We want to sell a small electric tracked cargo carrier to fruit growers and terrace farmers through our machinery dealers. The operator walks beside it with a radio control while it hauls crates, pruned wood and soil in an open box over mud where a wheeled cart bogs down. It has to take 300 kg, and climb the 30 degree ramps between terraces fully loaded, a minute or two at a time. It must also hold there if the power drops. On the flat, 3 km/h or better is fine. I'd like about three hours of mixed running on a charge.

To fit between the rows and turn on a terrace it can't be over 1.2 m wide or 1.8 m long. Keep the box rim under 800 mm so people can load by hand, with at least 350 litres inside. Empty mass: 400 kg at most. Growers complain about ruts, so keep the mean ground pressure under 25 kPa loaded, and give us 150 mm of clearance under the belly. The box must come off, because our implements bolt down with six M10 screws, three a side at 380 mm spacing, with the rows 554 mm apart. It lives outside: IP54, and emergency stops to ISO 13850. A dead machine must still be towable, and a dealer must be able to swap a drive motor in the field without taking off the track or the box.

Plan on 300 a year at a middle price: growers will pay for something that lasts, but not for show. We're a sheet-metal and welding shop with some lathes. That volume won't pay for moulds or die-casting tools, and our welders are the bottleneck, so parts should locate themselves where they can.

---

**What the ramp and the mud ask for**

Adding up the groups gives about 360 kg empty. The nominal mass is 325 kg, but I size with the heavier figure: 660 kg loaded. A 30 degree ramp then pulls back with 660 × 9.81 × sin 30 = 3.24 kN. Rolling resistance of 0.1 adds 0.56 kN.

For structure, the worst case is a crest that puts one side's weight, 3.24 kN, on a single wheel or pivot. For the drive and idler it is a track pull of 6.5 kN.

**Enough track on the ground**

The end road wheels stand 988 mm apart. With 150 mm tracks the mean pressure is 6475 N / (2 × 0.988 × 0.150 m²) = 22 kPa. A 120 mm track would give 27 kPa and miss the limit. I buy a stock rubber track, 150 wide with 46 links at 72 mm pitch, since its mould could never be paid for at this volume.

Sprocket and idler are both carried high, at 283 and 260 mm. The track therefore rises at each end and meets a bank on a slope.

**Wheels that follow stones**

Each side has six road wheels of 135 mm. Six fixed wheels would be simpler, but a stone under one lifts its neighbours off the track. I fix only the end wheels and put the other four in pairs on rockers. At ±10 degrees each rocker wheel moves about 16 mm up or down, and the rocker's head then stops under the beam's top plate.

Wheels cantilevered from one plate would be easier to fit. With 3.24 kN at a lever of at least 55 mm, a 17 mm pin would see about 370 MPa. Held in two plates, the lever from bearing to plate is 29 mm with half the load: 1620 × 29 / 480 = 98 MPa. So the track beam is a box of two 6 mm S235 side plates, 124 mm apart inside, with tabs and slots that set the parts before welding.

The wheels are pressed discs welded to turned hubs. Their bearing seats are bored after welding, so weld distortion does not reach the bearings. Each wheel has two sealed 6203 bearings behind lip seals. The rockers turn on greased bronze bushes.

**Twenty to one, between sprocket and hull**

The sprocket has seven teeth, so one turn moves the machine 504 mm. At 120 rpm that is 3.6 km/h. Its pitch radius is 80.2 mm, so the ramp asks 3240 × 0.0802 / 2 = 130 N m of each side, or 152 N m with rolling resistance.

A 7.2 N m, 2400 rpm motor through 20:1 gives 136 N m continuously after losses, and about 250 N m at peak. A worm gear of that ratio, at some 75% efficiency, would give only 108 N m. A single spur stage with a 14-tooth pinion at module 2 would need a wheel 560 mm across. Two spur stages fit: 17/85 teeth at module 1.25, then 14/56 at module 2. At peak the last mesh carries 250 / 0.056 = 4.5 kN on 26 mm of face, roughly 250 MPa at the tooth root, which calls for case-hardened 16MnCr5.

The output shaft is 42CrMo4. A 6.5 kN track pull acts 54.5 mm outside the 6207 bearing: 354 N m on a 35 mm section is 84 MPa. At the 30 mm sprocket seat, bending and 250 N m of torque make 110 MPa; fatigue at its step and keyway is still to be worked out. The pull alone loads that bearing with 6.5 × 201.5 / 147 = 8.9 kN, against a static rating near 15 kN.

The gear cases are sand-cast A356, where patterns are affordable, and are milled at the joint, seats and pads. A spring-applied 12 N m brake on each motor's tail holds 240 N m at the sprocket. A latching hand lever releases it for towing.

**Carrying the track's pull into the frame**

The sprocket sits 111 mm outboard of its 10 mm drive plate, so the pull also twists the plate with about 700 N m. A rear plate that joins both drive plates and a 20 mm stay to each beam share this between them. A tie tube links the gearboxes, with shims to suit the welded frame.

At the front, an M20 screw pushes the idler's fork out 30 mm or draws it in 45 mm. The idler is ductile iron, cast and turned. There is no recoil spring, which saves length and parts, but a trapped stone loads the screw directly. That load has to be worked out before release, and a spring added if screw or track can't bear it.

Two 40 × 40 × 2.5 cross tubes join the beams. Hull, box and payload weigh 447 kg, or 1.1 kN at each tube end. At a lever of 138 mm from track centre to hull wall, that bends the tube to about 36 MPa.

The front tube also has two 10 mm towing lugs, 480 mm apart. A strap round the tube would let a dead machine run into whoever tows it down a ramp, so the lugs take a rigid A-shaped bar on 16 mm pins. Pulling the loaded machine up the ramp takes 3.24 + 0.56 = 3.8 kN. Doubled for jerks and all on one lug, 80 mm from the beam, that bends the tube to at most 7600 × 80 / 4190 = 145 MPa. With the 36 MPa above it makes 181, and S235 yields at 235.

**Dry hull, removable box**

The hull is a folded 3 mm tray with flat sides welded on. Its lid closes on foam, with steel rings that stop the squeeze at 2 mm. Six 20 mm pads on its sides carry the M10 threads at 380 × 554, for box and implements alike.

The box is 25 mm square tube with ribbed 1.2 mm panels and a 2 mm floor. It is 273 mm deep inside and holds about 390 litres. Sleeves in the floor bearers keep the deck bolts from crushing the tube.

**Power, stops and leads**

Four 12 V, 45 Ah lead blocks hold 2.16 kWh and sit forward, to balance the drives at the rear. A second set would add 54 kg and take the machine past 400 kg.

One hard-wired loop feeds the contactor and both brakes. It runs through two stop buttons 639 mm above the ground, the radio's stop relays, the brake-release switches and the charge socket. Opening any of them stops the machine, whatever the controller does.

Motor leads plug into the hull's rear wall, and the signal leads have a loop of slack for drawing their plugs. No lead crosses a moving joint.

**Building it and mending it**

The frame is welded in one jig and reamed; then the pivot pins' keepers are welded on and it is coated. Idlers, rollers, rockers and wheels go in next, then gearboxes, motors, tie tube and sprockets. The tracks are levered on with the idlers drawn in. Hull, electrics, lid and box follow.

The two brakes stand 44 mm apart, and a motor needs 42 mm to draw its pinion. With two plugs and four screws out, it moves inward, then forward, and drops out behind the hull.

**Check against the brief**

- Payload of 300 kg: to be tested. On a crest the wheel pins see 98 MPa, and C45 yields above 300; a cross tube with 3.24 kN on one end sees 3240 × 138 / 4190 = 107, and S235 yields at 235.
- 30 degree ramp, loaded: met on torque for short climbs, 152 N m against 250 peak. It exceeds the continuous 136, so long climbs will overheat the motors; two minutes from hot are to be tested. Grip needs a friction coefficient of 0.58 before rolling resistance; wet mud is to be tested.
- Holding: met by the brakes, 240 against 130 N m; the tracks' grip is as open as on the climb.
- Speed: met, 3.6 km/h.
- Three hours: missed. The pack allows a mean of 720 W, less what lead loses at that rate: about 540 W. Half loaded, half empty, 3 km/h on the flat takes 510 × 9.81 × 0.1 × 0.83 = 415 W at the tracks, some 580 W with losses, brakes and controls. That gives 540 × 3 / 580 = 2.8 hours before any ramp. The share of ramps in a day's work has to be known before a larger pack can be sized. Would the buyer pay for a lithium pack, or accept a shorter run?
- Width: met, 1149 mm over the stop buttons. Length: met, 1583 mm, or 1613 with the idlers fully out. Rim: met, 718 mm.
- Volume: met, about 390 litres. Mass: met by estimate, 325 to 360 kg; to be weighed.
- Ground pressure: met, 22 kPa mean on level ground. Belly clearance: met, 174 mm, though wheel and pivot pins stand 15 mm inside the tracks lower down.
- Implement holes: met. Two lid vents rise 10 mm above the pads, so an implement needs relief there. The stop buttons and the aerial come off with the box, so an implement has to carry its own on the same two plugs.
- IP54: to be tested. ISO 13850: button height met, the whole stop function to be tested. There is one button on each side wall, forward on the left and aft on the right: with both on the right, a helper caught on the left would reach neither. From the front and rear the operator relies on the transmitter's stop.
- Towing: to be tested. The brakes release by hand, and the rigid bar must be coupled to the front lugs first, since on a ramp nothing else then holds the machine. The bar is a dealer's tool that we weld, not a part of the machine.
- Motor swap: not shown yet. As drawn there are 2 mm to spare between the brakes, and weld distortion can use them up: the drive plates' distance needs a tolerance that keeps them, or the brakes must be shorter. To be tested on the first welded frame. Gear grease can run out at the open flange and must be topped up.
- Self-locating parts: met in the beams, by tabs and slots. The hull's walls, rims and pads have none yet; they need tabs or a jig.
- Life: not shown; bearings, bushes and tracks have to be worked out for a season's loads.
- Price: not costed; parts, castings and welding hours have to be priced before release.

Two more weak spots remain. The batteries and main fuse need box and lid off. How the 700 N m divides between stay and rear plate should be measured on the first frame.

The model that follows has no pack for three hours. Next:

1. Size one and settle it with the buyer, before release.

design.py (build123d, millimetres) builds the pieces and their assembly, and ends with product, the parts list, where each made piece names the folder of its shop programs. Its other words: bodies: what moves as one, the first standing still; joins: how the copies of a body hold; joints: a tree, each at 0 in the pose drawn; stops: copies that meet at the end of a range; couples: gears, screws, belts and cables; rolls: how it runs on the floor; cables: drawn only; order: each copy with the way it comes from, and how far; show: about six seconds of the product at work; along: threaded on before the wire is fixed; carries: the load of its use; yearly: how many are made in a year; spec: the ratings, loads, sizes and flows of such a product; drives: what moves each axis; tools: tool points with their payload. Part 1 of 4:

FILE: design.py
import math

from build123d import *

# The chassis is laid out along x, with the idlers at the front (-x) and its left side toward -y; STANCE turns it to face -y.

STANCE = Rot(0, 0, 90)
SIDES = (-1, 1)
PLATE, THICK, BLOCK = 6, 10, 20  # the three plate gauges
SLOT_PLAY, PANEL_PLAY, PILOT_PLAY = 0.4, 0.3, 0.2  # of tabs and tubes in cut holes, of panels and fittings, and on turned spigots
CLEARANCE = {3: 3.2, 4: 4.5, 5: 5.5, 6: 6.6, 8: 9, 10: 11}
SUNK_HEAD = {8: 18, 10: 22.4}  # countersinks for ISO 10642
PITCH = {3: 0.5, 4: 0.7, 5: 0.8, 6: 1, 8: 1.25, 10: 1.5, 16: 2, 20: 2.5}
CHAMFER = 0.5
EDGE_BREAK = 0.3  # on the cut edges of plates that a hand meets; it is left out of the solids
SHAFT_PLAY, SEAT_GRIP, BORE_GRIP, NYLON_GRIP = 0.02, 0.01, 0.02, 0.09  # shafts g6, bearing seats k5 and N7; nylon keeps its grip to 50 C
DRAFT, STOCK, CAST_R = 1.5, 2, 3  # of sand castings
CENTRE_DEEP = 3  # centre holes of 60 degrees
LIP_LEAD_IN, LIP_ANGLE = 3, 20  # the cone over which a seal's lip goes on, DIN 3760
LIP_RISE = LIP_LEAD_IN * math.tan(math.radians(LIP_ANGLE))

# Rubber track 150 x 72 x 46
TRACK_Y, TRACK_W, TRACK_PITCH, LINKS = 388, 150, 72, 46
CARCASS, TREAD_H, CORD = 22, 16, 8.2  # the cords lie 8.2 under the inner face
TREAD_FOOT, TREAD_TIP, TREAD_GROOVE, TREAD_SHOULDER = 60, 40, 20, 7
SQUASH = 0.3  # of the rubber under a road wheel
LINK_H, LINK_FOOT, LINK_TIP = 10, 36, 18
HORN_H, HORN_GAP, HORN_FOOT, HORN_TIP = 27, 30, 62, 46
TOOTH_HOLE = 26
TRACK_TOP = 355  # inner face of the upper run

# Road wheels and rockers
WHEEL_R, END_WHEEL_X = 67.5, 494
WHEEL_Z = TREAD_H + CARCASS + WHEEL_R - SQUASH
DISC_T, DISC_SEAT, DISC_LAND, DISC_KNEE, DISC_EDGE, DISC_BEND = 4, 22, 33, 35, 51, 4
HUB_D, HUB_COLLAR, HUB_BORE, HUB_HALF = 52, 56, 34, 52
B6203, B6205, B6207, B6305 = (17, 40, 12), (25, 52, 15), (35, 72, 17), (25, 62, 17)  # bore, outside, width
PIN_D, PIN_PLAY, PIN_LEAD_IN, PIN_HALF, AXLE_HALF, CARRIER_HALF = 17, 0.03, 1, 90, 76, 78
CLIP_17, CLIP_30, CLIP_62, CLIP_72 = (16.2, 1, 1.1), (28.6, 1.5, 1.6), (65, 2, 2.15), (75, 2.5, 2.65)  # DIN 471, 472: groove, ring, groove's width
SPACER_D, SPACER_WALL, SPACER_EDGE, SHIM_T = 24, 3, 0.3, 1
CENTRING_D, CENTRING_W = 32, 10  # the band that keeps a distance tube in line for the pin
WHEEL_SEAL, WHEEL_SEAT, COLLAR_BORE, COLLAR_PROUD = (25, 40, 7), 22, 17.1, 1  # the seat takes a bearing, grease and a lip seal, which runs on a collar
COLLAR_Z = HUB_HALF - WHEEL_SEAT + B6203[2]
COLLAR_RING, COLLAR_RING_Z, COLLAR_GROOVE = (PIN_D, 2), 6, (20.3, 2.5)  # an O-ring seals each collar to its pin and keeps it from turning; the groove's diameter and width
END_PLAY = 0.5  # at each face of a welded and coated plate
ROCKER_X, ROCKER_Z, ROCKER_ARM, ROCKER_END, ROCKER_SWING = 175, 151, 93, 20, 10
ROCKER_HORN = 40  # half the width of the head that stops under the beam's top
ROCKER_IN = HUB_HALF + COLLAR_PROUD + END_PLAY
ROCKER_OUT = ROCKER_IN + PLATE
PIVOT_D, BUSH_D, BUSH_BORE, BUSH_L, BUSH_FLANGE, BUSH_LIP = 32, 23, 17.1, 20, 30, 2  # the bore closes by 0.04 in the tube
PIVOT_RING = (BUSH_FLANGE, 3)  # O-ring round each flange, squeezed 17% between rocker and beam
NIPPLE_D, NIPPLE_PITCH, NIPPLE_L, NIPPLE_TAP, GREASE_DEEP, GREASE_D, GREASE_Z = 8, 1, 8, 10, 58, 3, 36  # grease goes in between the bushes and out past the rings
KEEPER_D, PIVOT_FLAT = 34, 6  # the flat's distance from the pin's axis

# Track beams and cross tubes
BEAM_X, BEAM_HALF, BEAM_TOP, BEAM_FOOT = 536, 68, 220, 73
BEAM_IN, BEAM_ROOF = BEAM_HALF - PLATE, BEAM_TOP - PLATE
SCALLOP = [(BEAM_X, BEAM_FOOT, 32), (362, BEAM_FOOT, 50), (260, 161, 34), (211, 102, 34), (139, 102, 34), (105, 147, 30)]  # x, z, radius
END_PLATE_X, END_TAB_X, END_TAB = 410, 462, 36
BULKHEAD_X, BULKHEAD_H, BULKHEAD_TAB, BULKHEAD_TAB_Z, ROOF_TAB = 335, 44, 20, 186, 50
CROSS_X, CROSS, CROSS_WALL, CROSS_R = 380, 40, 2.5, 4
CROSS_Z = BEAM_ROOF - CROSS / 2
TOW_Y, TOW_R, TOW_L, TOW_HOLE = 240, 19, 24, 17  # towing lugs on the front tube, for pins of 16

# Idler, fork and tensioner
IDLER_X, IDLER_Z = -662, 260
IDLER_R = TRACK_TOP - IDLER_Z - LINK_H
IDLER_RIM, IDLER_WEB, IDLER_HUB_R, IDLER_HUB = 12.5, 6, 38, 39  # half widths, and the hub's radius
IDLER_SHOULDER_D, IDLER_SHOULDER, IDLER_BORE, IDLER_FLOAT = 32, 17, 55, 0.1  # the bearings stop on the wheel's shoulders, just clear of the axle's
FORK_H, FORK_L, FORK_OUT, FORK_SEAT = 54, 127, 62, 5
FORK_IN = FORK_OUT - BLOCK
FORK_RECESSES, FORK_RECESS_H, FORK_RECESS, FORK_RECESS_R = ((24, 90), (96, 110)), 40, 3, 3.5
FORK_CBORE, FORK_CBORE_H, AXLE_TAP = 17, 10.5, 22
STEM, STEM_WALL, STEM_R, STEM_L = 50, 5, 7, 190
STEM_X = IDLER_X + FORK_L
STEM_NUT_X = STEM_X + STEM_L - 4 - BLOCK
GUIDE, GUIDE_WALL, GUIDE_R, GUIDE_X, GUIDE_L = 60, 5, 6, -460, 130
GUIDE_BORE, GUIDE_BORE_R = 51.5, 1.5  # broached: 0.8 clear of a coated stem at the tube's upper limit
GUIDE_FOOT_X, GUIDE_FOOT_W = -500, 72
STOP_X, STOP_D, SLIDE_OUT, SLIDE_IN = -425, 10, 30, 45
ANCHOR, ANCHOR_X, ANCHOR_TOP, JIG_HOLE, JIG_HOLE_Z = 40, -182, 280, 7, 247
FOOT_L, FOOT_W = 124, 54
SCREW_D, SCREW_L, SCREW_THREAD, JOURNAL_D, JOURNAL_L, JOURNAL_THREAD = 20, 205, 130, 16, 70, 32
SCREW_FLATS, SCREW_FLATS_L, SCREW_LEAD_IN, WASHER_T = 11, 14, 1.5, 3
SCREW_X = ANCHOR_X - ANCHOR / 2 - WASHER_T

# Carrier rollers
CARRIER_X, CARRIER_R, CARRIER_IN, CARRIER_W = 90, 51, 34, 30
CARRIER_Z, POST_TOP, CAP_T = TRACK_TOP - CARRIER_R, 322, 3

# Sprocket and drive plates
DRIVE_X, SPROCKET_SEAT, SPROCKET_TEETH = 640, 72, 7
DRIVE_Z = TRACK_TOP - SPROCKET_SEAT
SPROCKET_R, SPROCKET_FLANK = 85, ((62, 17), (72, 11.5), (85, 4))  # radius, half a tooth's width
SPROCKET_HUB, SPIGOT_D, FLANGE_D, FLANGE_T, BOSS_D, SPROCKET_PCD = 30, 50, 86, 12, 60, 68
END_WASHER_D, END_WASHER_T = 45, 7
DRIVE_Y, DRIVE_FOOT, DRIVE_REAR, DRIVE_R, DRIVE_NOSE = 272, 198, 728, 78, (365, 226)
DRIVE_WINDOW = [(478, 242, 6), (556, 242, 8), (556, 308, 14), (518, 296, 10)]
REAR_PLATE_X, GUSSET_W, GUSSET_H = 582, 120, 80
TIE_D, TIE_WALL, TIE_FLANGE, TIE_PCD, TIE_SCREWS = 30, 3, 90, 74, 8

# Gearbox, 20:1: z runs outward from the joint face, along the output axis
JOINT_Y = 218
FAST_M, FAST_PINION, FAST_WHEEL, FAST_SHIFT = 1.25, 17, 85, 0.2
SLOW_M, SLOW_PINION, SLOW_WHEEL, SLOW_SHIFT = 2, 14, 56, 0.4
BACKLASH = 0.1
COUNTER_X = -SLOW_M * (SLOW_PINION + SLOW_WHEEL) / 2
MOTOR_X = COUNTER_X - FAST_M * (FAST_PINION + FAST_WHEEL) / 2
FAST_FACE, FAST_HUB, FAST_HUB_D, COUNTER_SEAT_D = (-18, -2), (-22, 1), 32, 20
SLOW_FACE, SLOW_HUB, SLOW_HUB_D = (2, 28), 52, 50
SHAFT_D, SHAFT_NECK, SHAFT_COLLAR, SHAFT_TAP = 30, 28, 42, 22
SEAL_TRACK, SEAL_SUNK, SEAT_LEAD_IN = 34.9, 2, 1  # the track is within h11, and the 6207 slides over it without touching
KEY_8, KEY_6, KEY_5 = (8, 7, 40, 4, 3.3), (6, 6, 20, 3.5, 2.8), (5, 5, 16, 3, 2.3)  # DIN 6885 A: width, height, length, depth in shaft and hub
SHELL_R, SHELL_WALL, CASE_DEEP, COVER_DEEP = 67.5, 6, 30, 22
LUG_AT, LUG_R, MOTOR_LUG_R, SPOT_D, SPOT_DEEP = 67, 7.5, 11, 16, 2
MOUNT_Z, MOUNT_R, MOUNT_PCD, PILOT_D, SNOUT_END = DRIVE_Y - JOINT_Y, 66, 116, 90, 138
OUTER_BEARING_Z, INNER_BEARING_Z, SEAL = 107, -39, (35, 72, 7)
SNOUT_CLIP_Z = OUTER_BEARING_Z + B6207[2]
MOTOR_FACE, TIE_FACE, MOTOR_PILOT, MOTOR_PCD = -43, -52, 50, 130
RELIEF, RELIEF_STEP = 2, 8  # behind a blind bearing seat: depth, and how much narrower
FLOAT = 0.3  # end play of the bearings in the cover
O_RING, O_GROOVE = (56, 2), (3, 1.5)  # round the motor's pilot: bore and cord; width and depth
PLUG_X, PLUG_D, PLUG_PITCH, PLUG_Z, PLUG_RING = -116, 12, 1.5, 44, 1.5
DOWEL_D, DOWEL_L, DOWEL_HOLE = 6, 20, 12
DOWEL_SLOT = (7, DOWEL_D + SHAFT_PLAY)  # in the cover, for the far dowel: it points at the near one, and takes up the scatter of their distance
ANVIL_D, BORE_CAP, CAP_SEAT = 25, (28, 4), 4.5  # the way for a press's anvil to the countershaft's inner ring, and the sealing cap that shuts it
SPROCKET_Z = TRACK_Y - JOINT_Y

# Motor and brake: z runs from the motor's flange toward the gearbox, and from its tail into the brake
MOTOR_D, MOTOR_L, MOTOR_FLANGE, MOTOR_FLANGE_T, MOTOR_TAIL_TAP = 116, 118, 120, 12, 10
JUNCTION_W, JUNCTION_TOP, JUNCTION_Z = 76, 110, (-52, -14)  # terminal box
ENTRY_X, ENTRY_Y, ENTRY_D, BRAKE_ENTRY_Y, BRAKE_ENTRY_D = 20, 90, 25, 68, 12
GLAND_H, BRAKE_GLAND_H, POWER_LEAD, SIGNAL_LEAD, BRAKE_LEAD = 30, 22, 16, 8, 5
BRAKE_FLANGE_T, BRAKE_DISC, BRAKE_ARMATURE, BRAKE_GAP, BRAKE_BACK, BRAKE_L = 5, 6, 4, 0.2, 29, 35  # the two brakes stand 44 apart, and a motor needs 42 to draw its pinion
BRAKE_LINING, BRAKE_ROOM, BRAKE_PCD, BRAKE_SCREW_Z, BRAKE_BORE, BRAKE_HUB, BRAKE_SHAFT = 86, 90, 102, 27, 14, 26, 22
LEVER_L, LEVER_W, LEVER_RING, LEVER_SPIGOT, LEVER_REST, LEVER_SWING = 105, 14, 76, 34, 30, 20  # it rests 30 degrees above the rear

# Hull
HULL_FRONT, HULL_REAR, HULL_HALF, HULL_TOP, HULL_CHAMFER, HULL_T, HULL_BEND = -460, 412, 250, 408, 60, 3, 4
HULL_IN, HULL_FLOOR = HULL_HALF - HULL_T, BEAM_ROOF + HULL_T
HULL_MID, HULL_L = (HULL_FRONT + HULL_REAR) / 2, HULL_REAR - HULL_FRONT
RIM_W, LID_T, LID_INSET, GASKET_T = 25, 2, 2, 3
LID_WASHER = (8, 15, 2)  # ISO 8738: it lies in the gasket and stops the squeeze at 33%
RIM_SCREWS, END_RIM_SCREWS = range(-405, 406, 135), (-125, 0, 125)
TRAY_LUG, TRAY_BOLT_X, TRAY_BOLT_Y, DOUBLER = 40, CROSS_X - CROSS, 212, (44, 46)
DECK_PAD, DECK_XS, DECK_Y = (60, 50), (-CROSS_X, 0, CROSS_X), 277
GAUGE, CHARGE = (133, 342, 52, 24), (0, 328, 28, 22)  # y, z and the cut-out
KEY_SWITCH, CAN_SOCKET, RESET = (66, 346, 22), (-64, 336, 12), (-125, 340, 12)  # y, z, thread
ISOLATOR, CONTROL_FUSE, CHARGE_FUSE = (195, 372, 22), (30, 381, 22), (110, 381, 22)  # the two fuses are changed from outside
FUSE_Y, FUSE_Z, FUSE_SCREWS = -60, 386, 90
VENT_D, VENT_NECK, VENT_H, VENT_Y, INLET_Z, OUTLET_X = 50, 9, 16, 100, 256, -215
GLAND_Y, SOCKET_Z = JOINT_Y + MOTOR_FACE + JUNCTION_Z[0] - GLAND_H, DRIVE_Z + ENTRY_Y  # each power lead turns a quarter circle from its gland to its plug
POWER_Y, SIGNAL_Y = GLAND_Y - 4 * POWER_LEAD, GLAND_Y - 3 * SIGNAL_LEAD
SIGNAL_Z, LOOP_R, LOOP_DROP = 388, 28, (50, 75)  # each signal lead has a loop, the slack for drawing its plug, and drops to its gland between these y
STOP_SOCKET, COAX_SOCKET = (225, SIGNAL_Z, 12), (195, SIGNAL_Z, 12)
SOCKET_RIM, SOCKET_NOSE, PLUG_END, STOP_LEAD, COAX_LEAD = 4, 12, 48, 6, 5

# Battery and electrics
BATTERY, BATTERY_X, BATTERY_GAP, PAD_T = (165, 197, 170), -140, 12, 3
POLE, POLE_D, STUD_H = (-58, 75), 16, 10
BATTERY_TOP = HULL_FLOOR + PAD_T + BATTERY[2]
NEST_RIM, NEST_T, NEST_PLAY, BATTERY_R = 6, 10, 1, 6  # the foam takes up cases that are 2 over size
POCKET = [2 * size + BATTERY_GAP + 2 * NEST_RIM for size in BATTERY[:2]]
FENCE, CLAMP, CLAMP_BOLTS, CLAMP_ANCHOR = (300, 20, 12), (60, 280, 8), 180, 220
FENCE_X, FENCE_Y = ((size + FENCE[1]) / 2 for size in POCKET)
BASE_X, BASE, BASE_SCREWS = 225, (330, 390, 8), (240, 350)
BASE_TOP = HULL_FLOOR + BASE[2]
EAR_T = 3
DRIVER_AT, DRIVER, DRIVER_SCREWS = (300, 0), (150, 300, 55), (110, 316)
CONTACTOR_AT, CONTACTOR, CONTACTOR_SCREWS = (140, 140), (56, 65), 74
CONVERTER_AT, CONVERTER, CONVERTER_SCREWS = (140, -130), (74, 74, 32), 90
RECEIVER_AT, RECEIVER, RECEIVER_SCREWS, RECEIVER_PORTS = (140, 72), (110, 42, 45), 124, (10, 40)
BOARD_AT, BOARD, BOARD_SCREWS, STANDOFF = (140, 0), (120, 90, 1.6), (110, 80), 10
BOARD_Z = BASE_TOP + STANDOFF
SIDE_LANE, CLIP_XS = 236, (-240, -20)  # the leads along the hull's sides, and their clips
INTERLOCK_Z, LOW_Z, CAN_Z, MINUS_Z = 362, 304, 322, BASE_TOP + DRIVER[2] + STUD_H / 2
LANES = [(1, ISOLATOR[1]), *((-1, z) for z in (INTERLOCK_Z, RESET[1], CAN_Z, LOW_Z, MINUS_Z))]  # side and height
PLUGS = {"charger": (-42, -35), "reset": (-29, -35), "service": (-14, -35), "supply": (19, -35), "left brake": (38, -35),
         "radio": (-38, 35), "coil": (-14, 35), "driver": (16, 35), "right brake": (38, 35), "stop": (50, 10)}

# Cargo box
BOX_L, BOX_W, BOX_Z, BOX_H = 1575, 964, 418, 300
TUBE, TUBE_WALL, TUBE_R = 25, 1.5, 2.5
POST_H = BOX_H - TUBE
SIDE_BAY, END_BAY = (BOX_L - 3 * TUBE) / 2, (BOX_W - 4 * TUBE) / 3
PANEL_T, PANEL_BEND, PANEL_INSET, RIB = 1.2, 1.5, 2.5, 15
RIB_STARTS = (23, 37, 52, 98, 113, 184, 199, 243, 258)  # heights of the folds above the posts' feet
BEARER_W, BEARER_WALL, FLOOR_T, DRAIN_D, DRAIN_Y = 40, 2, 2, 6, 410
SLEEVE_D, SLEEVE_HOLE, FLOOR_DRAIN_D, FLOOR_DRAINS = 18, 18.25, 16, (1440, 830)

# A stop station on the outside of each side wall of the box, and the aerial on the right one
WALL_Y = BOX_W / 2 - PANEL_INSET
STATION, STATION_R, STATION_WALL, STATION_BASE, STATION_H, STATION_SCREWS, STATION_ENTRY, ENTRY_WALL = 68, 5, 2.5, 27, 53, (54, 40), 20, 8
STATION_X, STATION_Z, STATION_PLATE = 540, BOX_Z + sum(RIB_STARTS[6:8]) / 2, (STATION, 100, 3)  # the plate bridges the upper rib; ISO 13850 asks for 600 to 1700 above the ground
STOP_COLLAR, STOP_HEAD, STOP_STEM, STOP_TOP, STOP_TRAVEL, STOP_GLAND_H = (29.5, 11), (40, 19), 18, 92, 5, 27
AERIAL_X, AERIAL_Z, AERIAL_OUT, AERIAL_D, AERIAL_H, AERIAL_TAB = 712, BOX_Z + TUBE + FLOOR_T, 53, 12, 240, (30, 3)
RISER_X, LANE_X, TIE_OUT, UNDER_X, UNDER_Y, RIB_XS, RISER_Z = 688, 430, 11, 600, 330, (-330, -120, 120, 330), 566  # the leads' way under the floor and along the walls; at LANE_X one crosses to the left


def polar(r, degrees, x=0.0):
    return (x + r * math.cos(math.radians(degrees)), r * math.sin(math.radians(degrees)))


def circle_of(d, count, start=0.0, x=0.0):
    return [polar(d / 2, start + 360 * k / count, x) for k in range(count)]


def corners(w, h, at=(0, 0)):
    return [(at[0] + a * w / 2, at[1] + b * h / 2) for a in SIDES for b in SIDES]


def ends(h, at=(0, 0)):
    return [(at[0], at[1] + b * h / 2) for b in SIDES]


JOINT_SCREWS = [*(polar(LUG_AT, a) for a in (-60, 0, 60)), *ends(2 * LUG_AT, (COUNTER_X - 4, 0)), *(polar(LUG_AT, a, MOTOR_X) for a in (100, 180, 260))]
DOWELS = [polar(LUG_AT, -30), polar(LUG_AT + 2, 135, MOTOR_X)]
DOWEL_LINE = math.degrees(math.atan2(DOWELS[0][1] - DOWELS[1][1], DOWELS[0][0] - DOWELS[1][0]))
MOUNT_SCREWS, MOTOR_SCREWS = circle_of(MOUNT_PCD, 6, 30), circle_of(MOTOR_PCD, 4, 45, MOTOR_X)
TIE_HOLES, SPROCKET_SCREWS = circle_of(TIE_PCD, TIE_SCREWS, 22.5), circle_of(SPROCKET_PCD, 6, 30)
RIM_Y, END_RIM_X = HULL_IN - RIM_W / 2, HULL_L / 2 - HULL_T - RIM_W / 2
LID_SCREWS = [(x, s * RIM_Y) for s in SIDES for x in RIM_SCREWS] + [(s * END_RIM_X, y) for s in SIDES for y in END_RIM_SCREWS]
TRAY_BOLTS = corners(2 * TRAY_BOLT_X, 2 * TRAY_BOLT_Y)
DOUBLER_HOLE = (0, TRAY_BOLT_Y - HULL_IN + DOUBLER[1] / 2)
DECK_PAD_HOLE = (0, DECK_Y - HULL_HALF - DECK_PAD[1] / 2)
DECK_BOLTS = [(x, s * DECK_Y) for s in SIDES for x in DECK_XS]
UNIT_SCREWS = corners(*DRIVER_SCREWS, DRIVER_AT) + ends(CONTACTOR_SCREWS, CONTACTOR_AT) + ends(CONVERTER_SCREWS, CONVERTER_AT) + [(RECEIVER_AT[0] + s * RECEIVER_SCREWS / 2, RECEIVER_AT[1]) for s in SIDES]
OUTLETS = ends(2 * VENT_Y, (OUTLET_X - HULL_MID, 0))
BOARD_HOLES = corners(*BOARD_SCREWS) + ends(BOARD_SCREWS[1])
BOARD_POSTS = [(BOARD_AT[0] + x, BOARD_AT[1] + y) for x, y in BOARD_HOLES]
POST_X, POST_Y, END_POST_Y = (BOX_L - TUBE) / 2, (BOX_W - TUBE) / 2, (END_BAY + TUBE) / 2
POSTS = corners(2 * POST_X, 2 * POST_Y) + ends(2 * POST_Y) + corners(2 * POST_X, 2 * END_POST_Y)
PANEL_FOLDS = [(PANEL_INSET + RIB, RIB_STARTS[0] - RIB), *((PANEL_INSET + RIB * (k // 2 % 2), z) for k, z in enumerate(RIB_STARTS)), (PANEL_INSET, POST_H)]
HULL_OUTLINE = [(HULL_FRONT, HULL_TOP), (HULL_FRONT, BEAM_ROOF + HULL_CHAMFER), (HULL_FRONT + HULL_CHAMFER, BEAM_ROOF), (HULL_REAR, BEAM_ROOF), (HULL_REAR, HULL_TOP)]
DISC_OUTLINE = [(HUB_D / 2 + PILOT_PLAY / 2, DISC_SEAT), (DISC_LAND, DISC_SEAT), (WHEEL_R, DISC_KNEE), (WHEEL_R, DISC_EDGE)]
UP = (Align.CENTER, Align.CENTER, Align.MIN)
DOWN = (Align.CENTER, Align.CENTER, Align.MAX)


# ---------------------------------------------------------------- sketches and plain forms

def outline(points, plane=Plane.XY):
    """A sketch through (x, y) or (x, y, corner radius)."""
    with BuildSketch() as sketch:
        with BuildLine():
            Polyline(*[p[:2] for p in points], close=True)
        make_face()
        for x, y, radius in (p for p in points if len(p) == 3 and p[2]):
            fillet(sketch.vertices().sort_by_distance((x, y, 0))[0], radius)
    face = sketch.face()
    return plane * Sketch([face if face.normal_at().Z > 0 else -face])


def beside(points, distance):
    """The open polyline that runs at this distance to the left of another."""
    ways = [(Vector(b) - Vector(a)).normalized() for a, b in zip(points, points[1:])]
    lefts = [Vector(-w.Y, w.X) for w in ways]
    mitres = [lefts[0], *((a + b) / (1 + a.dot(b)) for a, b in zip(lefts, lefts[1:])), lefts[-1]]
    return [tuple(Vector(p) + m * distance)[:2] for p, m in zip(points, mitres)]


def folded(points, t, radius, plane):
    """The section of a sheet that lies to the left of a polyline, bent with one inside radius."""
    left = [(b[0] - a[0]) * (c[1] - b[1]) > (b[1] - a[1]) * (c[0] - b[0]) for a, b, c in zip(points, points[1:], points[2:])]
    near = [(*p, r) for p, r in zip(points, [0, *(radius + t * k for k in left), 0])]
    far = [(*p, r) for p, r in zip(beside(points, t), [0, *(radius + t * (not k) for k in left), 0])]
    return outline(near + far[::-1], plane)


def half_section(steps, bore=0.0, edge=CHAMFER):
    """Half the section of a turned piece. steps, and bore if it is stepped: (diameter, from z, to z) in rising order. Both ends are chamfered."""
    low, high = steps[0][1], steps[-1][2]

    def side(rows, way):
        line = [(d / 2, z) for d, *span in rows for z in span]
        if not rows[0][0] or not edge:
            return line
        return [(line[0][0] - way * edge, low), (line[0][0], low + edge), *line[1:-1], (line[-1][0], high - edge), (line[-1][0] - way * edge, high)]

    return outline(side(steps, 1) + side(bore if isinstance(bore, list) else [(bore, low, high)], -1)[::-1], Plane.XZ)


def tip_d(module, teeth, shift):
    return module * (teeth + 2 + 2 * shift)


def involute(module, teeth, shift):
    """A spur gear of 20 degrees with a tooth on +x, and the roots that the hob leaves."""
    alpha, pitch, tool = math.radians(20), module * teeth / 2, 0.25 * module
    base, tip, root = pitch * math.cos(alpha), tip_d(module, teeth, shift) / 2, pitch - module * (1.25 - shift)
    half = (module * (math.pi / 2 + 2 * shift * math.tan(alpha)) - BACKLASH) / 2
    inv = lambda a: math.tan(a) - a
    deep = pitch - root - tool  # the centre of the hob's corner, under the pitch line
    aside = half + deep * math.tan(alpha) + tool / math.cos(alpha)
    blend = []
    for k in range(5):
        slip = deep / math.tan(alpha) * (k / 4) ** 1.5
        grow = 1 + tool / math.hypot(slip, deep)
        x, y = pitch - deep * grow, -slip * grow
        blend.append((math.hypot(x, y), math.atan2(y, x) + (aside + slip) / pitch))
    radii = [blend[-1][0] + (tip - blend[-1][0]) * k / 5 for k in range(1, 6)]
    flank = blend + [(r, half / pitch + inv(alpha) - inv(math.acos(base / r))) for r in radii]
    at = lambda r, a: polar(r, math.degrees(a))
    with BuildLine() as tooth:
        Spline(*[at(r, -a) for r, a in flank])
        RadiusArc(at(tip, -flank[-1][1]), at(*flank[-1]), -tip)
        Spline(*[at(r, a) for r, a in flank[::-1]])
        RadiusArc(at(*flank[0]), at(root, 2 * math.pi / teeth - flank[0][1]), -root)
    return Sketch([Face(Wire([e.rotate(Axis.Z, 360 * k / teeth) for k in range(teeth) for e in tooth.edges()]))])


def keyway(d, key):
    """The broached slot of a hub, on +x."""
    return outline([(0, -key[0] / 2), (d / 2 + key[4], -key[0] / 2), (d / 2 + key[4], key[0] / 2), (0, key[0] / 2)])


def key_seat(d, key, z):
    """The plane of a keyway's floor on the +x side of a shaft."""
    return Plane((d / 2 - key[3], 0, z), x_dir=(0, 0, 1), z_dir=(1, 0, 0))


def square_tube(w, h, wall, r, plane=Plane.XY):
    with BuildSketch() as section:
        RectangleRounded(w, h, r)
        RectangleRounded(w - 2 * wall, h - 2 * wall, r - wall, mode=Mode.SUBTRACT)
    return plane * section.sketch


def flat(w, h, t, holes=(), d=0.0, r=0.0):
    """A rectangular plate or bar on z = 0, with holes of one size."""
    with BuildPart() as plate:
        with BuildSketch():
            RectangleRounded(w, h, r) if r else Rectangle(w, h)
            if holes:
                with Locations(*holes):
                    Circle(d / 2, mode=Mode.SUBTRACT)
        extrude(amount=t)
    return plate.part


def turned(steps, bore=0.0, edge=CHAMFER):
    with BuildPart() as piece:
        revolve(half_section(steps, bore, edge), Axis.Z)
    return piece.part


# ---------------------------------------------------------------- cargo box

def mitred(length):
    """A tube along x whose long side is -y."""
    with BuildPart() as tube:
        extrude(square_tube(TUBE, TUBE, TUBE_WALL, TUBE_R, Plane.YZ), length / 2, both=True)
        for s in SIDES:
            split(bisect_by=Plane((s * (length - TUBE) / 2, 0, 0), z_dir=(s, 1, 0)), keep=Keep.BOTTOM)
    return tube.part


def make_side_rail():
    return mitred(BOX_L)


def make_end_rail():
    return mitred(BOX_W)


def make_side_sill():
    return mitred(BOX_L - 2 * TUBE)


def make_end_sill():
    return mitred(BOX_W - 2 * TUBE)


def make_post():
    with BuildPart() as post:
        extrude(square_tube(TUBE, TUBE, TUBE_WALL, TUBE_R), POST_H)
    return post.part


def make_bearer():
    with BuildPart() as bearer:
        extrude(square_tube(TUBE, BEARER_W, BEARER_WALL, 2 * BEARER_WALL, Plane.ZX), BOX_W / 2 - 2 * TUBE, both=True)
        with Locations(*ends(2 * DECK_Y)):
            Hole(SLEEVE_HOLE / 2)
        with Locations(*ends(2 * DRAIN_Y)):
            Cylinder(DRAIN_D / 2, TUBE, align=DOWN, mode=Mode.SUBTRACT)
    return bearer.part


def make_bearer_sleeve():  # welded all round at both ends, it takes the bolt's pull and keeps the bearer shut
    return turned([(SLEEVE_D, 0, TUBE)], CLEARANCE[10], 0)


def make_floor():
    inset = PANEL_INSET + PANEL_T
    with BuildPart() as floor:
        with BuildSketch():
            Rectangle(BOX_L - 2 * inset, BOX_W - 2 * inset)
            with Locations(*POSTS):  # each notch between the corners has its play along the wall
                Rectangle(TUBE, TUBE, mode=Mode.SUBTRACT)
            with Locations(*POSTS[4:6]):
                Rectangle(TUBE + 2 * SLOT_PLAY, TUBE, mode=Mode.SUBTRACT)
            with Locations(*POSTS[6:]):
                Rectangle(TUBE, TUBE + 2 * SLOT_PLAY, mode=Mode.SUBTRACT)
            with Locations(*DECK_BOLTS):
                Circle(CLEARANCE[10] / 2, mode=Mode.SUBTRACT)
            with Locations(*corners(*FLOOR_DRAINS)):
                Circle(FLOOR_DRAIN_D / 2, mode=Mode.SUBTRACT)
        extrude(amount=FLOOR_T)
    return floor.part


def ribbed(length):
    """A wall panel along x; +y is the inside of the box."""
    with BuildPart() as panel:
        extrude(folded(PANEL_FOLDS[::-1], PANEL_T, PANEL_BEND, Plane.YZ), (length - PANEL_PLAY) / 2, both=True)
    return panel.part


def make_side_panel():
    return ribbed(SIDE_BAY)


def make_end_panel():
    return ribbed(END_BAY)


def make_stop_plate():
    return flat(*STATION_PLATE, corners(*STATION_SCREWS), 4, 5)


def make_aerial_tab():
    with BuildPart() as tab:
        with BuildSketch():
            Rectangle(AERIAL_TAB[0], AERIAL_OUT, align=(Align.CENTER, Align.MAX))
            Circle(AERIAL_TAB[0] / 2)
            Circle((AERIAL_D + PANEL_PLAY) / 2, mode=Mode.SUBTRACT)
        extrude(amount=AERIAL_TAB[1])
    return tab.part


# ---------------------------------------------------------------- welded frame

PIN_HOLES = [(s * x, z) for s in SIDES for x, z in ((END_WHEEL_X, WHEEL_Z), (ROCKER_X, ROCKER_Z))]


def pin_mouths(plate):
    return plate.edges().filter_by(GeomType.CIRCLE).filter_by(lambda edge: abs(edge.radius - PIN_D / 2) < 0.01)


def make_side_plate():
    with BuildPart() as plate:
        with BuildSketch():
            add(outline([(BEAM_X, BEAM_TOP), *SCALLOP, *((-x, z, r) for x, z, r in SCALLOP[::-1]), (-BEAM_X, BEAM_TOP)]))
            with Locations(*[(s * CROSS_X, CROSS_Z) for s in SIDES]):
                RectangleRounded(CROSS + SLOT_PLAY, CROSS + SLOT_PLAY, CROSS_R, mode=Mode.SUBTRACT)
            with Locations(*[(s * BULKHEAD_X, BULKHEAD_TAB_Z) for s in SIDES]):
                Rectangle(PLATE + SLOT_PLAY, BULKHEAD_TAB + SLOT_PLAY, mode=Mode.SUBTRACT)
            with Locations(*[(s * END_TAB_X, BEAM_TOP) for s in SIDES]):
                Rectangle(END_TAB + SLOT_PLAY, 2 * PLATE, mode=Mode.SUBTRACT)
            with Locations(*PIN_HOLES):
                Circle(PIN_D / 2, mode=Mode.SUBTRACT)
        extrude(amount=PLATE)
        chamfer(pin_mouths(plate), CHAMFER)
    return plate.part


def make_keeper():  # welded to the inner side plate on a setting pin, after reaming; it keeps the pivot pin from turning
    with BuildPart() as keeper:
        with BuildSketch():
            Circle((PIN_D + SLOT_PLAY) / 2)
            split(bisect_by=Plane.YZ.offset(PIVOT_FLAT + SLOT_PLAY / 2), keep=Keep.BOTTOM)
        Cylinder(KEEPER_D / 2, PLATE, align=UP)
        extrude(amount=PLATE, mode=Mode.SUBTRACT)
    return keeper.part


def make_beam_top():
    with BuildPart() as top:
        with BuildSketch():
            Rectangle(2 * END_PLATE_X, 2 * BEAM_IN)
            with GridLocations(2 * BULKHEAD_X, 0, 2, 1):
                Rectangle(PLATE + SLOT_PLAY, ROOF_TAB + SLOT_PLAY, mode=Mode.SUBTRACT)
        extrude(amount=PLATE)
    return top.part


def make_end_plate():
    with BuildPart() as plate:
        with BuildSketch():
            with Locations((END_PLATE_X, 0)):
                Rectangle(BEAM_X - END_PLATE_X, 2 * BEAM_IN, align=(Align.MIN, Align.CENTER))
            with Locations((END_TAB_X, 0)):
                Rectangle(END_TAB, 2 * BEAM_HALF)
        extrude(amount=PLATE)
    return plate.part


def make_front_plate():
    with BuildPart() as plate:
        add(make_end_plate())
        with Locations((-STOP_X, 0)):
            Hole(CLEARANCE[STOP_D] / 2)  # for the slide's stop screw
    return plate.part


def make_bulkhead():
    with BuildPart() as web:
        with BuildSketch():
            Rectangle(2 * BEAM_IN, BULKHEAD_H, align=(Align.CENTER, Align.MAX))
            Rectangle(ROOF_TAB, 2 * (PLATE - 1))
            with Locations((0, BULKHEAD_TAB_Z - BEAM_ROOF)):
                Rectangle(2 * (BEAM_HALF - 1), BULKHEAD_TAB)
        extrude(amount=PLATE)
    return web.part


def make_cross_tube():
    with BuildPart() as tube:
        extrude(square_tube(CROSS, CROSS, CROSS_WALL, CROSS_R, Plane.ZX), TRACK_Y + BEAM_HALF, both=True)
    return tube.part


def make_tray_lug():
    return flat(TRAY_LUG, TRAY_LUG, THICK, [(0, 0)], 10)


def make_tow_lug():  # it stands across nearly the whole face of the tube, so that the pull reaches the tube's other walls
    with BuildPart() as lug:
        with BuildSketch():
            Circle(TOW_R)
            Rectangle(TOW_L, 2 * TOW_R, align=(Align.MIN, Align.CENTER))
            Circle(TOW_HOLE / 2, mode=Mode.SUBTRACT)
        extrude(amount=THICK)
    return lug.part


def make_drive_plate():
    heel, centre = CROSS_X + CROSS / 2, Vector(DRIVE_REAR - DRIVE_R, DRIVE_Z)
    reach = centre - Vector(DRIVE_NOSE)
    slope = math.atan2(reach.Y, reach.X) + math.asin(DRIVE_R / reach.length)
    peak = (DRIVE_REAR, DRIVE_NOSE[1] + (DRIVE_REAR - DRIVE_NOSE[0]) * math.tan(slope), DRIVE_R)
    with BuildPart() as plate:
        with BuildSketch():
            add(outline([(DRIVE_NOSE[0], BEAM_ROOF), (heel, BEAM_ROOF), (heel, DRIVE_FOOT), (DRIVE_REAR, DRIVE_FOOT), peak, DRIVE_NOSE]))
            add(outline(DRIVE_WINDOW), mode=Mode.SUBTRACT)
            with Locations((DRIVE_X, DRIVE_Z)):
                Circle((PILOT_D + SLOT_PLAY) / 2, mode=Mode.SUBTRACT)
                with Locations(*MOUNT_SCREWS):
                    Circle(CLEARANCE[8] / 2, mode=Mode.SUBTRACT)
        extrude(amount=THICK)
    return plate.part


def countersunk_drive_plate(top):
    with BuildPart() as plate:
        add(make_drive_plate())
        with Locations(Location((DRIVE_X, DRIVE_Z, THICK * top), (0 if top else 180, 0, 0))):
            with Locations(*MOUNT_SCREWS):
                CounterSinkHole(CLEARANCE[8] / 2, SUNK_HEAD[8] / 2, counter_sink_angle=90)
    return plate.part


def make_left_drive_plate():
    return countersunk_drive_plate(True)


def make_right_drive_plate():
    return countersunk_drive_plate(False)


def make_drive_stay():
    return flat(BEAM_X - CROSS_X - CROSS / 2, TRACK_Y - BEAM_HALF - DRIVE_Y - THICK, BLOCK)


def make_rear_plate():
    return flat(DRIVE_REAR - REAR_PLATE_X, 2 * DRIVE_Y, PLATE)


def make_gusset():
    with BuildPart() as gusset:
        extrude(outline([(0, 0), (GUSSET_W, 0), (GUSSET_W, PLATE), (PLATE, GUSSET_H), (0, GUSSET_H)]), PLATE)
    return gusset.part


def make_guide():
    with BuildPart() as guide:
        with BuildSketch(Plane.YZ):
            RectangleRounded(GUIDE, GUIDE, GUIDE_R)
            RectangleRounded(GUIDE_BORE, GUIDE_BORE, GUIDE_BORE_R, mode=Mode.SUBTRACT)
        extrude(amount=GUIDE_L)
        with Locations((STOP_X - GUIDE_X, 0)):
            Cylinder(STOP_D / 2, GUIDE, align=DOWN, mode=Mode.SUBTRACT)  # tapped in line with the foot
    return guide.part


GUIDE_FOOT_L = GUIDE_X + GUIDE_L - GUIDE_FOOT_X
GUIDE_FOOT_MID = GUIDE_FOOT_X + GUIDE_FOOT_L / 2


def make_guide_foot():
    return flat(GUIDE_FOOT_L, GUIDE_FOOT_W, THICK, [(STOP_X - GUIDE_FOOT_MID, 0)], STOP_D, 3)


def make_foot():
    return flat(FOOT_L, FOOT_W, PLATE, r=3)


POST_Z = BEAM_TOP + PLATE
JOURNAL_PLAY = 0.5


def make_anchor():
    with BuildPart() as anchor:
        Box(ANCHOR, ANCHOR, ANCHOR_TOP - POST_Z, align=UP)
        with Locations(Plane.YZ * Pos(0, IDLER_Z - POST_Z)):
            Hole((JOURNAL_D + JOURNAL_PLAY) / 2)
        with Locations(Plane.XZ * Pos(0, JIG_HOLE_Z - POST_Z)):
            Hole(JIG_HOLE / 2)  # pins it in the welding jig
    return anchor.part


def make_roller_post():
    with BuildPart() as post:
        extrude(square_tube(CROSS, CROSS, CROSS_WALL, CROSS_R), POST_TOP - POST_Z)
        with Locations(Plane.XZ * Pos(0, CARRIER_Z - POST_Z)):
            Hole(PIN_D / 2)
        with Locations(Plane.YZ * Pos(0, JIG_HOLE_Z - POST_Z)):
            Hole(JIG_HOLE / 2)  # vent
    return post.part


def make_post_cap():
    return flat(CROSS - 2, CROSS - 2, CAP_T, r=CROSS_R - 1)


# ---------------------------------------------------------------- road wheels, rockers, carrier rollers

def make_wheel_disc():
    with BuildPart() as disc:
        revolve(folded(DISC_OUTLINE, DISC_T, DISC_BEND, Plane.XZ), Axis.Z)
    return disc.part


def two_seats(half, deep, grip=BORE_GRIP):
    """A bore with a 6203 seat at each end."""
    seat = half - deep
    return [(B6203[1] - grip, -half, -seat), (HUB_BORE, -seat, seat), (B6203[1] - grip, seat, half)]


def wheel_hub(bore):
    return turned([(HUB_D, -HUB_HALF, -DISC_SEAT), (HUB_COLLAR, -DISC_SEAT, DISC_SEAT), (HUB_D, DISC_SEAT, HUB_HALF)], bore)


def make_wheel_hub():  # its seats are bored after the discs are welded on
    return wheel_hub(two_seats(HUB_HALF, WHEEL_SEAT))


def pin(half, grip, keeper=0):
    """A plain pin with a circlip groove outside each end of what it grips."""
    d, (floor, _, width), low = PIN_D - PIN_PLAY, CLIP_17, -grip - keeper
    return turned([(d, -half, low - width), (floor, low - width, low), (d, low, grip), (floor, grip, grip + width), (d, grip + width, half)], edge=PIN_LEAD_IN)


def make_beam_pin():
    return pin(PIN_HALF, BEAM_HALF + END_PLAY)


PIVOT_FLAT_END = END_PLAY - BEAM_HALF


def make_pivot_pin():
    with BuildPart() as pivot:
        add(pin(PIN_HALF, BEAM_HALF + END_PLAY, PLATE))
        with Locations((PIVOT_FLAT, 0, PIVOT_FLAT_END)):  # at the inner end, for the keeper
            Box(PIN_D, PIN_D, PIN_HALF, align=(Align.MIN, Align.CENTER, Align.MAX), mode=Mode.SUBTRACT)
        with Locations((0, 0, PIN_HALF)):  # the grease way
            Cylinder(NIPPLE_D / 2, NIPPLE_TAP, align=DOWN, mode=Mode.SUBTRACT)
            Cylinder((NIPPLE_D - NIPPLE_PITCH) / 2, GREASE_DEEP, align=DOWN, mode=Mode.SUBTRACT)
        with Locations(Plane.YZ * Pos(0, GREASE_Z)):
            Cylinder(GREASE_D / 2, PIN_D, align=UP, mode=Mode.SUBTRACT)
    return pivot.part


def make_rocker_axle():
    return pin(AXLE_HALF, ROCKER_OUT + END_PLAY)


def make_carrier_axle():
    return pin(CARRIER_HALF, CARRIER_IN + CARRIER_W)


def spacer(length, d=SPACER_D):
    return turned([(d, 0, length)], d - 2 * SPACER_WALL, SPACER_EDGE)


def centred_tube(length):
    band = min(CENTRING_W, length - 2)
    start = (length - band) / 2
    return turned([(SPACER_D, 0, start), (CENTRING_D, start, start + band), (SPACER_D, start + band, length)], SPACER_D - 2 * SPACER_WALL)


def make_distance_tube():
    return centred_tube(2 * (HUB_HALF - WHEEL_SEAT))


def collar(end):  # it lies in the seal's lips, which hold it in line for the pin
    r, bore, length = WHEEL_SEAL[0] / 2, COLLAR_BORE / 2, end - END_PLAY - COLLAR_Z
    with BuildPart() as ring:
        revolve(outline([(bore + CHAMFER, 0), (r - LIP_RISE, 0), (r, LIP_LEAD_IN), (r, length - CHAMFER), (r - CHAMFER, length),
                         (bore + CHAMFER, length), (bore, length - CHAMFER), (bore, CHAMFER)], Plane.XZ), Axis.Z)
        with Locations((0, 0, COLLAR_RING_Z)):
            Cylinder(COLLAR_GROOVE[0] / 2, COLLAR_GROOVE[1], mode=Mode.SUBTRACT)
    return ring.part


def make_wheel_spacer():
    return collar(BEAM_IN)


def make_wheel_collar():
    return collar(ROCKER_IN)


def make_carrier_spacer():
    return spacer(CARRIER_IN - CROSS / 2 - END_PLAY)


def make_carrier_ring():
    return centred_tube(CARRIER_W - 2 * B6203[2])


ROCKER_DROP = ROCKER_Z - WHEEL_Z
ROCKER_AXLES = [(s * ROCKER_ARM, -ROCKER_DROP) for s in SIDES]


def make_rocker_plate():
    swing = math.radians(ROCKER_SWING)
    head = (BEAM_ROOF - ROCKER_Z - ROCKER_HORN * math.sin(swing)) / math.cos(swing)
    shoulder = polar(ROCKER_END, 55, ROCKER_ARM)
    neck = shoulder[1] - ROCKER_DROP + (shoulder[0] - ROCKER_HORN) * math.tan(math.radians(35))
    half = [(ROCKER_ARM, -ROCKER_DROP - ROCKER_END), (shoulder[0], shoulder[1] - ROCKER_DROP), (ROCKER_HORN, neck, 10), (ROCKER_HORN, head)]
    with BuildPart() as plate:
        with BuildSketch():
            add(outline(half + [(-p[0], *p[1:]) for p in half[::-1]]))
            Circle((PIVOT_D + SLOT_PLAY) / 2, mode=Mode.SUBTRACT)
            with Locations(*ROCKER_AXLES):
                Circle(ROCKER_END)
                Circle(PIN_D / 2, mode=Mode.SUBTRACT)
        extrude(amount=PLATE)
        chamfer(pin_mouths(plate), CHAMFER)
    return plate.part


def make_rocker_tube():
    return turned([(PIVOT_D, -ROCKER_OUT, ROCKER_OUT)], BUSH_D, 0)


def make_rocker_bush():
    return turned([(BUSH_D + 0.05, -BUSH_L, 0), (BUSH_FLANGE, 0, BUSH_LIP)], BUSH_BORE)


def make_carrier_disc():
    with BuildPart() as disc:
        revolve(half_section([(2 * CARRIER_R, -CARRIER_W / 2, CARRIER_W / 2)], two_seats(CARRIER_W / 2, B6203[2], NYLON_GRIP), 0), Axis.Z)
        rims = disc.edges().filter_by(GeomType.CIRCLE).group_by(SortBy.RADIUS)[-1]
        chamfer(rims, 2)
        chamfer([e for e in disc.edges().filter_by(GeomType.CIRCLE).group_by(SortBy.RADIUS)[1] if abs(e.center().Z) > CARRIER_W / 4], CHAMFER)
    return disc.part


# ---------------------------------------------------------------- idler and tensioner

IDLER_CORE = IDLER_BORE / 2 - 1  # radius of the cast hole, at its mouths


def idler_casting():
    lean = math.tan(math.radians(2 * DRAFT))
    end, rim = IDLER_HUB + STOCK, IDLER_R + STOCK
    half = [(IDLER_CORE, end), (IDLER_HUB_R, end), (IDLER_HUB_R + lean * (end - 20), 20, 8), (58, IDLER_WEB, 10), (66, IDLER_WEB, 5), (72, IDLER_RIM, 4), (rim, IDLER_RIM)]
    with BuildPart() as casting:
        revolve(outline([(IDLER_CORE - lean * end, 0), *half, (rim + lean * IDLER_RIM, 0), *((p[0], -p[1], *p[2:]) for p in half[::-1])], Plane.XZ), Axis.Z)
    return casting.part


IDLER_CLIP_Z = IDLER_SHOULDER + B6305[2]


def make_idler():
    (floor, _, width), d = CLIP_62, B6305[1] - BORE_GRIP
    half = [(d, IDLER_SHOULDER, IDLER_CLIP_Z), (floor, IDLER_CLIP_Z, IDLER_CLIP_Z + width), (d, IDLER_CLIP_Z + width, IDLER_HUB)]
    bore = [*((size, -high, -low) for size, low, high in half[::-1]), (IDLER_BORE, -IDLER_SHOULDER, IDLER_SHOULDER), *half]
    with BuildPart() as idler:
        add(idler_casting())
        revolve(half_section([(2 * IDLER_R, -IDLER_HUB, IDLER_HUB)], bore), Axis.Z, mode=Mode.INTERSECT)
    return idler.part


IDLER_AXLE_HALF = FORK_IN + FORK_SEAT - SHIM_T  # a shim at each end is picked to suit the welded fork
AXLE_SHOULDER = IDLER_SHOULDER - IDLER_FLOAT


def make_idler_axle():
    d = B6305[0] - SHAFT_PLAY
    with BuildPart() as axle:
        revolve(half_section([(d, -IDLER_AXLE_HALF, -AXLE_SHOULDER), (IDLER_SHOULDER_D, -AXLE_SHOULDER, AXLE_SHOULDER), (d, AXLE_SHOULDER, IDLER_AXLE_HALF)]), Axis.Z)
        with Locations(Plane.XY.offset(IDLER_AXLE_HALF), Plane.YX.offset(IDLER_AXLE_HALF)):
            Cylinder(5, AXLE_TAP, align=DOWN, mode=Mode.SUBTRACT)
    return axle.part


def make_idler_spacer():
    return spacer(FORK_IN - IDLER_CLIP_Z - END_PLAY, IDLER_SHOULDER_D)


def fork_arm_blank():
    with BuildPart() as blank:
        with BuildSketch():
            Circle(FORK_H / 2)
            Rectangle(FORK_L, FORK_H, align=(Align.MIN, Align.CENTER))
        extrude(amount=BLOCK)
    return blank.part


FORK_SLOT = B6305[0] + 0.2

def make_fork_arm():
    with BuildPart() as arm:
        add(fork_arm_blank())
        with BuildSketch(Plane.XY.offset(BLOCK)):
            for start, end in FORK_RECESSES:
                with Locations(((start + end) / 2, 0)):
                    RectangleRounded(end - start, FORK_RECESS_H, FORK_RECESS_R)
        extrude(amount=-FORK_RECESS, mode=Mode.SUBTRACT)
        with Locations((0, 0, BLOCK)):
            CounterBoreHole(CLEARANCE[10] / 2, FORK_CBORE / 2, FORK_CBORE_H)
        with BuildSketch():  # the axle's end slides in from the front and bears on the slot's end
            with Locations((-FORK_H / 2, 0)):
                SlotCenterToCenter(FORK_H, FORK_SLOT)
        extrude(amount=FORK_SEAT, mode=Mode.SUBTRACT)
    return arm.part


def make_fork_bridge():
    return flat(2 * FORK_IN, FORK_H, BLOCK)


STOP_SLOT = (STOP_X - SLIDE_IN - STEM_X, STOP_X + SLIDE_OUT - STEM_X, STOP_D + 1.5)  # the centres of its ends, and its width


def make_stem():
    start, end, width = STOP_SLOT
    with BuildPart() as stem:
        extrude(square_tube(STEM, STEM, STEM_WALL, STEM_R, Plane.YZ), STEM_L)
        with BuildSketch():
            with Locations(((start + end) / 2, 0)):
                SlotOverall(end - start + STOP_D, width)
        extrude(amount=-STEM, mode=Mode.SUBTRACT)
    return stem.part


def make_stem_nut():
    side = STEM - 2 * STEM_WALL - PANEL_PLAY
    return flat(side, side, BLOCK, [(0, 0)], SCREW_D, STEM_R - STEM_WALL + 1)


def make_tension_screw():
    with BuildPart() as screw:
        revolve(half_section([(SCREW_D, -SCREW_L, 0), (JOURNAL_D, 0, JOURNAL_L)], edge=SCREW_LEAD_IN), Axis.Z)
        with BuildSketch(Plane.XY.offset(JOURNAL_L)):  # a hexagon for ring spanner or socket; the locknut passes over its corners
            Circle(JOURNAL_D)
            RegularPolygon(SCREW_FLATS / 2, 6, major_radius=False, mode=Mode.SUBTRACT)
        extrude(amount=-SCREW_FLATS_L, mode=Mode.SUBTRACT)
    return screw.part


# ---------------------------------------------------------------- gearbox and sprocket

def shell_outline():
    """The joint face of both halves, with a lug for each screw and dowel."""
    with BuildSketch() as joint:
        with Locations((MOTOR_X / 2, 0)):
            SlotCenterToCenter(-MOTOR_X, 2 * SHELL_R)
        tangents = [v.center() for v in joint.vertices()]
        with Locations(*JOINT_SCREWS, DOWELS[0]):
            Circle(LUG_R)
        with Locations(*MOTOR_SCREWS[1:3]):
            Circle(MOTOR_LUG_R)
        roots = [v for v in joint.vertices() if abs(math.hypot(v.X - min(max(v.X, MOTOR_X), 0), v.Y) - SHELL_R) < 1e-4]
        fillet([v for v in roots if all((v.center() - t).length > 1e-3 for t in tangents)], 3)
    return joint.sketch


def drafted(sketch, start, end):
    """A boss that narrows from one height to another."""
    with BuildPart() as boss:
        extrude(Plane.XY.offset(start) * sketch, abs(end - start), dir=(0, 0, end - start))
        draft([f for f in boss.faces() if abs(f.normal_at().Z) < 0.5], Plane.XY.offset(start), math.copysign(DRAFT, end - start))
    return boss.part


def bossed(bosses, joint, back, top):
    """A gearbox half from its joint face to its back, with filleted bosses up to top."""
    with BuildPart() as half:
        extrude(Plane.XY.offset(joint) * outline([(2 * MOTOR_X, MOTOR_X), (-MOTOR_X, MOTOR_X), (-MOTOR_X, -MOTOR_X), (2 * MOTOR_X, -MOTOR_X)]), abs(back - joint), dir=(0, 0, back - joint))
        add(drafted(bosses, back, top))
        fillet([e for face in half.faces().filter_by_position(Axis.Z, back, back) for wire in face.inner_wires() for e in wire.edges()], CAST_R)
        add(drafted(shell_outline(), joint, 2 * top), mode=Mode.INTERSECT)
    return half.part


def room_outline():
    with BuildSketch() as plan:
        with Locations((MOTOR_X / 2, 0)):
            SlotCenterToCenter(-MOTOR_X, 2 * (SHELL_R - SHELL_WALL))
    return plan.sketch


def gear_room(way, deep):
    """The hollow of one half, drawn from the joint face."""
    with BuildPart() as room:
        add(drafted(room_outline(), -way * STOCK, way * deep))
        fillet(room.edges().group_by(Axis.Z)[-1 if way > 0 else 0], 3)
    return room.part


LEAN = math.tan(math.radians(DRAFT))


def case_pattern():
    back, pad, pilot = CASE_DEEP + SHELL_WALL, MOUNT_Z + STOCK, MOUNT_Z + THICK
    snout, end, boss = PILOT_D / 2 - 0.5, SNOUT_END + STOCK, B6203[1] / 2 + 7
    flank = math.degrees(math.acos((MOUNT_R - boss) / COUNTER_X))
    with BuildPart() as case:
        with BuildSketch(mode=Mode.PRIVATE) as bosses:  # mounting pad, round the snout and the countershaft's bearing
            Circle(MOUNT_R)
            with Locations((COUNTER_X, 0)):
                Circle(boss)
            add(outline([polar(MOUNT_R, flank), polar(boss, flank, COUNTER_X), polar(boss, -flank, COUNTER_X), polar(MOUNT_R, -flank)]))
        add(bossed(bosses.sketch, -STOCK, back, pad))
        with Locations((PLUG_X, 0, back)):
            Cone(11.5, 11, PLUG_Z + STOCK - back, align=UP)
        fillet(case.edges(Select.LAST).group_by(Axis.Z)[0], CAST_R)
        revolve(outline([(0, pad - 1), (snout + 3, pad - 1), (snout + 2.5, pilot - 2), (snout, pilot), (snout - LEAN * (end - pilot), end), (0, end)], Plane.XZ), Axis.Z)
    return case.part


def case_core():
    end, bore, shoulder, seat = SNOUT_END + STOCK, B6207[1] / 2 + 1, OUTER_BEARING_Z + STOCK, B6207[1] / 2 - STOCK
    mouth = bore + LEAN * (OUTER_BEARING_Z - CASE_DEEP)
    with BuildPart() as core:
        add(gear_room(1, CASE_DEEP))
        revolve(outline([(0, 0), (mouth + 3, 0), (mouth + 3, CASE_DEEP), (mouth, CASE_DEEP + 3), (bore, shoulder - 14), (seat - 3, shoulder - 8),
                         (seat - 3, shoulder), (seat, shoulder), (seat, end), (0, end)], Plane.XZ), Axis.Z)
        with Locations((COUNTER_X, 0, CASE_DEEP)):
            Cone(B6203[1] / 2 - 3, B6203[1] / 2 - 6, COUNTER_OUT + B6203[2] - CASE_DEEP - STOCK, align=UP)
    return core.part


COUNTER_OUT, COUNTER_IN = CASE_DEEP + SHIM_T, FAST_HUB[0] - SHIM_T  # the facing sides of the countershaft's bearings
CASE_TAP, MOUNT_TAP, MOTOR_TAP, TIE_TAP = 16, 17, 15, 12  # depths of thread


def make_gear_case():
    wide = 4 * SHELL_R - 2 * MOTOR_X
    with BuildPart() as case:
        add(case_pattern())
        add(case_core(), mode=Mode.SUBTRACT)
        Box(wide, wide, STOCK, align=DOWN, mode=Mode.SUBTRACT)
        with Locations((0, 0, SNOUT_END)):
            Box(wide, wide, STOCK, align=UP, mode=Mode.SUBTRACT)
        with BuildSketch(Plane.XY.offset(MOUNT_Z)):
            Rectangle(wide, wide)
            Circle(PILOT_D / 2, mode=Mode.SUBTRACT)
        extrude(amount=2 * THICK, mode=Mode.SUBTRACT)
        seat = (B6207[1] - BORE_GRIP) / 2
        revolve(outline([(0, OUTER_BEARING_Z), (seat, OUTER_BEARING_Z), (seat, SNOUT_END - CHAMFER), (seat + CHAMFER, SNOUT_END), (0, SNOUT_END)], Plane.XZ), Axis.Z, mode=Mode.SUBTRACT)
        with Locations((0, 0, SNOUT_CLIP_Z)):
            Cylinder(CLIP_72[0] / 2, CLIP_72[2], align=UP, mode=Mode.SUBTRACT)
        with Locations((COUNTER_X, 0)):
            Cylinder((B6203[1] - BORE_GRIP) / 2, COUNTER_OUT + B6203[2], align=UP, mode=Mode.SUBTRACT)
            Cylinder((B6203[1] - RELIEF_STEP) / 2, COUNTER_OUT + B6203[2] + RELIEF, align=UP, mode=Mode.SUBTRACT)
        with Locations((COUNTER_X, 0, CASE_DEEP)):
            Cone((B6203[1] - BORE_GRIP) / 2 + SEAT_LEAD_IN, (B6203[1] - BORE_GRIP) / 2, SEAT_LEAD_IN, align=UP, mode=Mode.SUBTRACT)
        with Locations((COUNTER_X, 0, MOUNT_Z)):
            CounterBoreHole(ANVIL_D / 2, BORE_CAP[0] / 2, CAP_SEAT)
            Cone(BORE_CAP[0] / 2, BORE_CAP[0] / 2 + CHAMFER, CHAMFER, align=DOWN, mode=Mode.SUBTRACT)
        with Locations((PLUG_X, 0, PLUG_Z)):
            Cylinder(12.5, STOCK, align=UP, mode=Mode.SUBTRACT)
            Cylinder(PLUG_D / 2, PLUG_Z, align=DOWN, mode=Mode.SUBTRACT)
        with Locations(*JOINT_SCREWS):
            Cylinder(3, CASE_TAP, align=UP, mode=Mode.SUBTRACT)
            Cylinder(2.5, CASE_TAP + 3, align=UP, mode=Mode.SUBTRACT)
        with Locations(*DOWELS):
            Cylinder(DOWEL_D / 2, DOWEL_HOLE, align=UP, mode=Mode.SUBTRACT)
        with Locations(*[(x, y, MOUNT_Z) for x, y in MOUNT_SCREWS]):
            Cylinder(4, MOUNT_TAP, align=DOWN, mode=Mode.SUBTRACT)
            Cylinder(3.4, MOUNT_TAP + 3, align=DOWN, mode=Mode.SUBTRACT)
    return case.part


COVER_BACK = -COVER_DEEP - SHELL_WALL
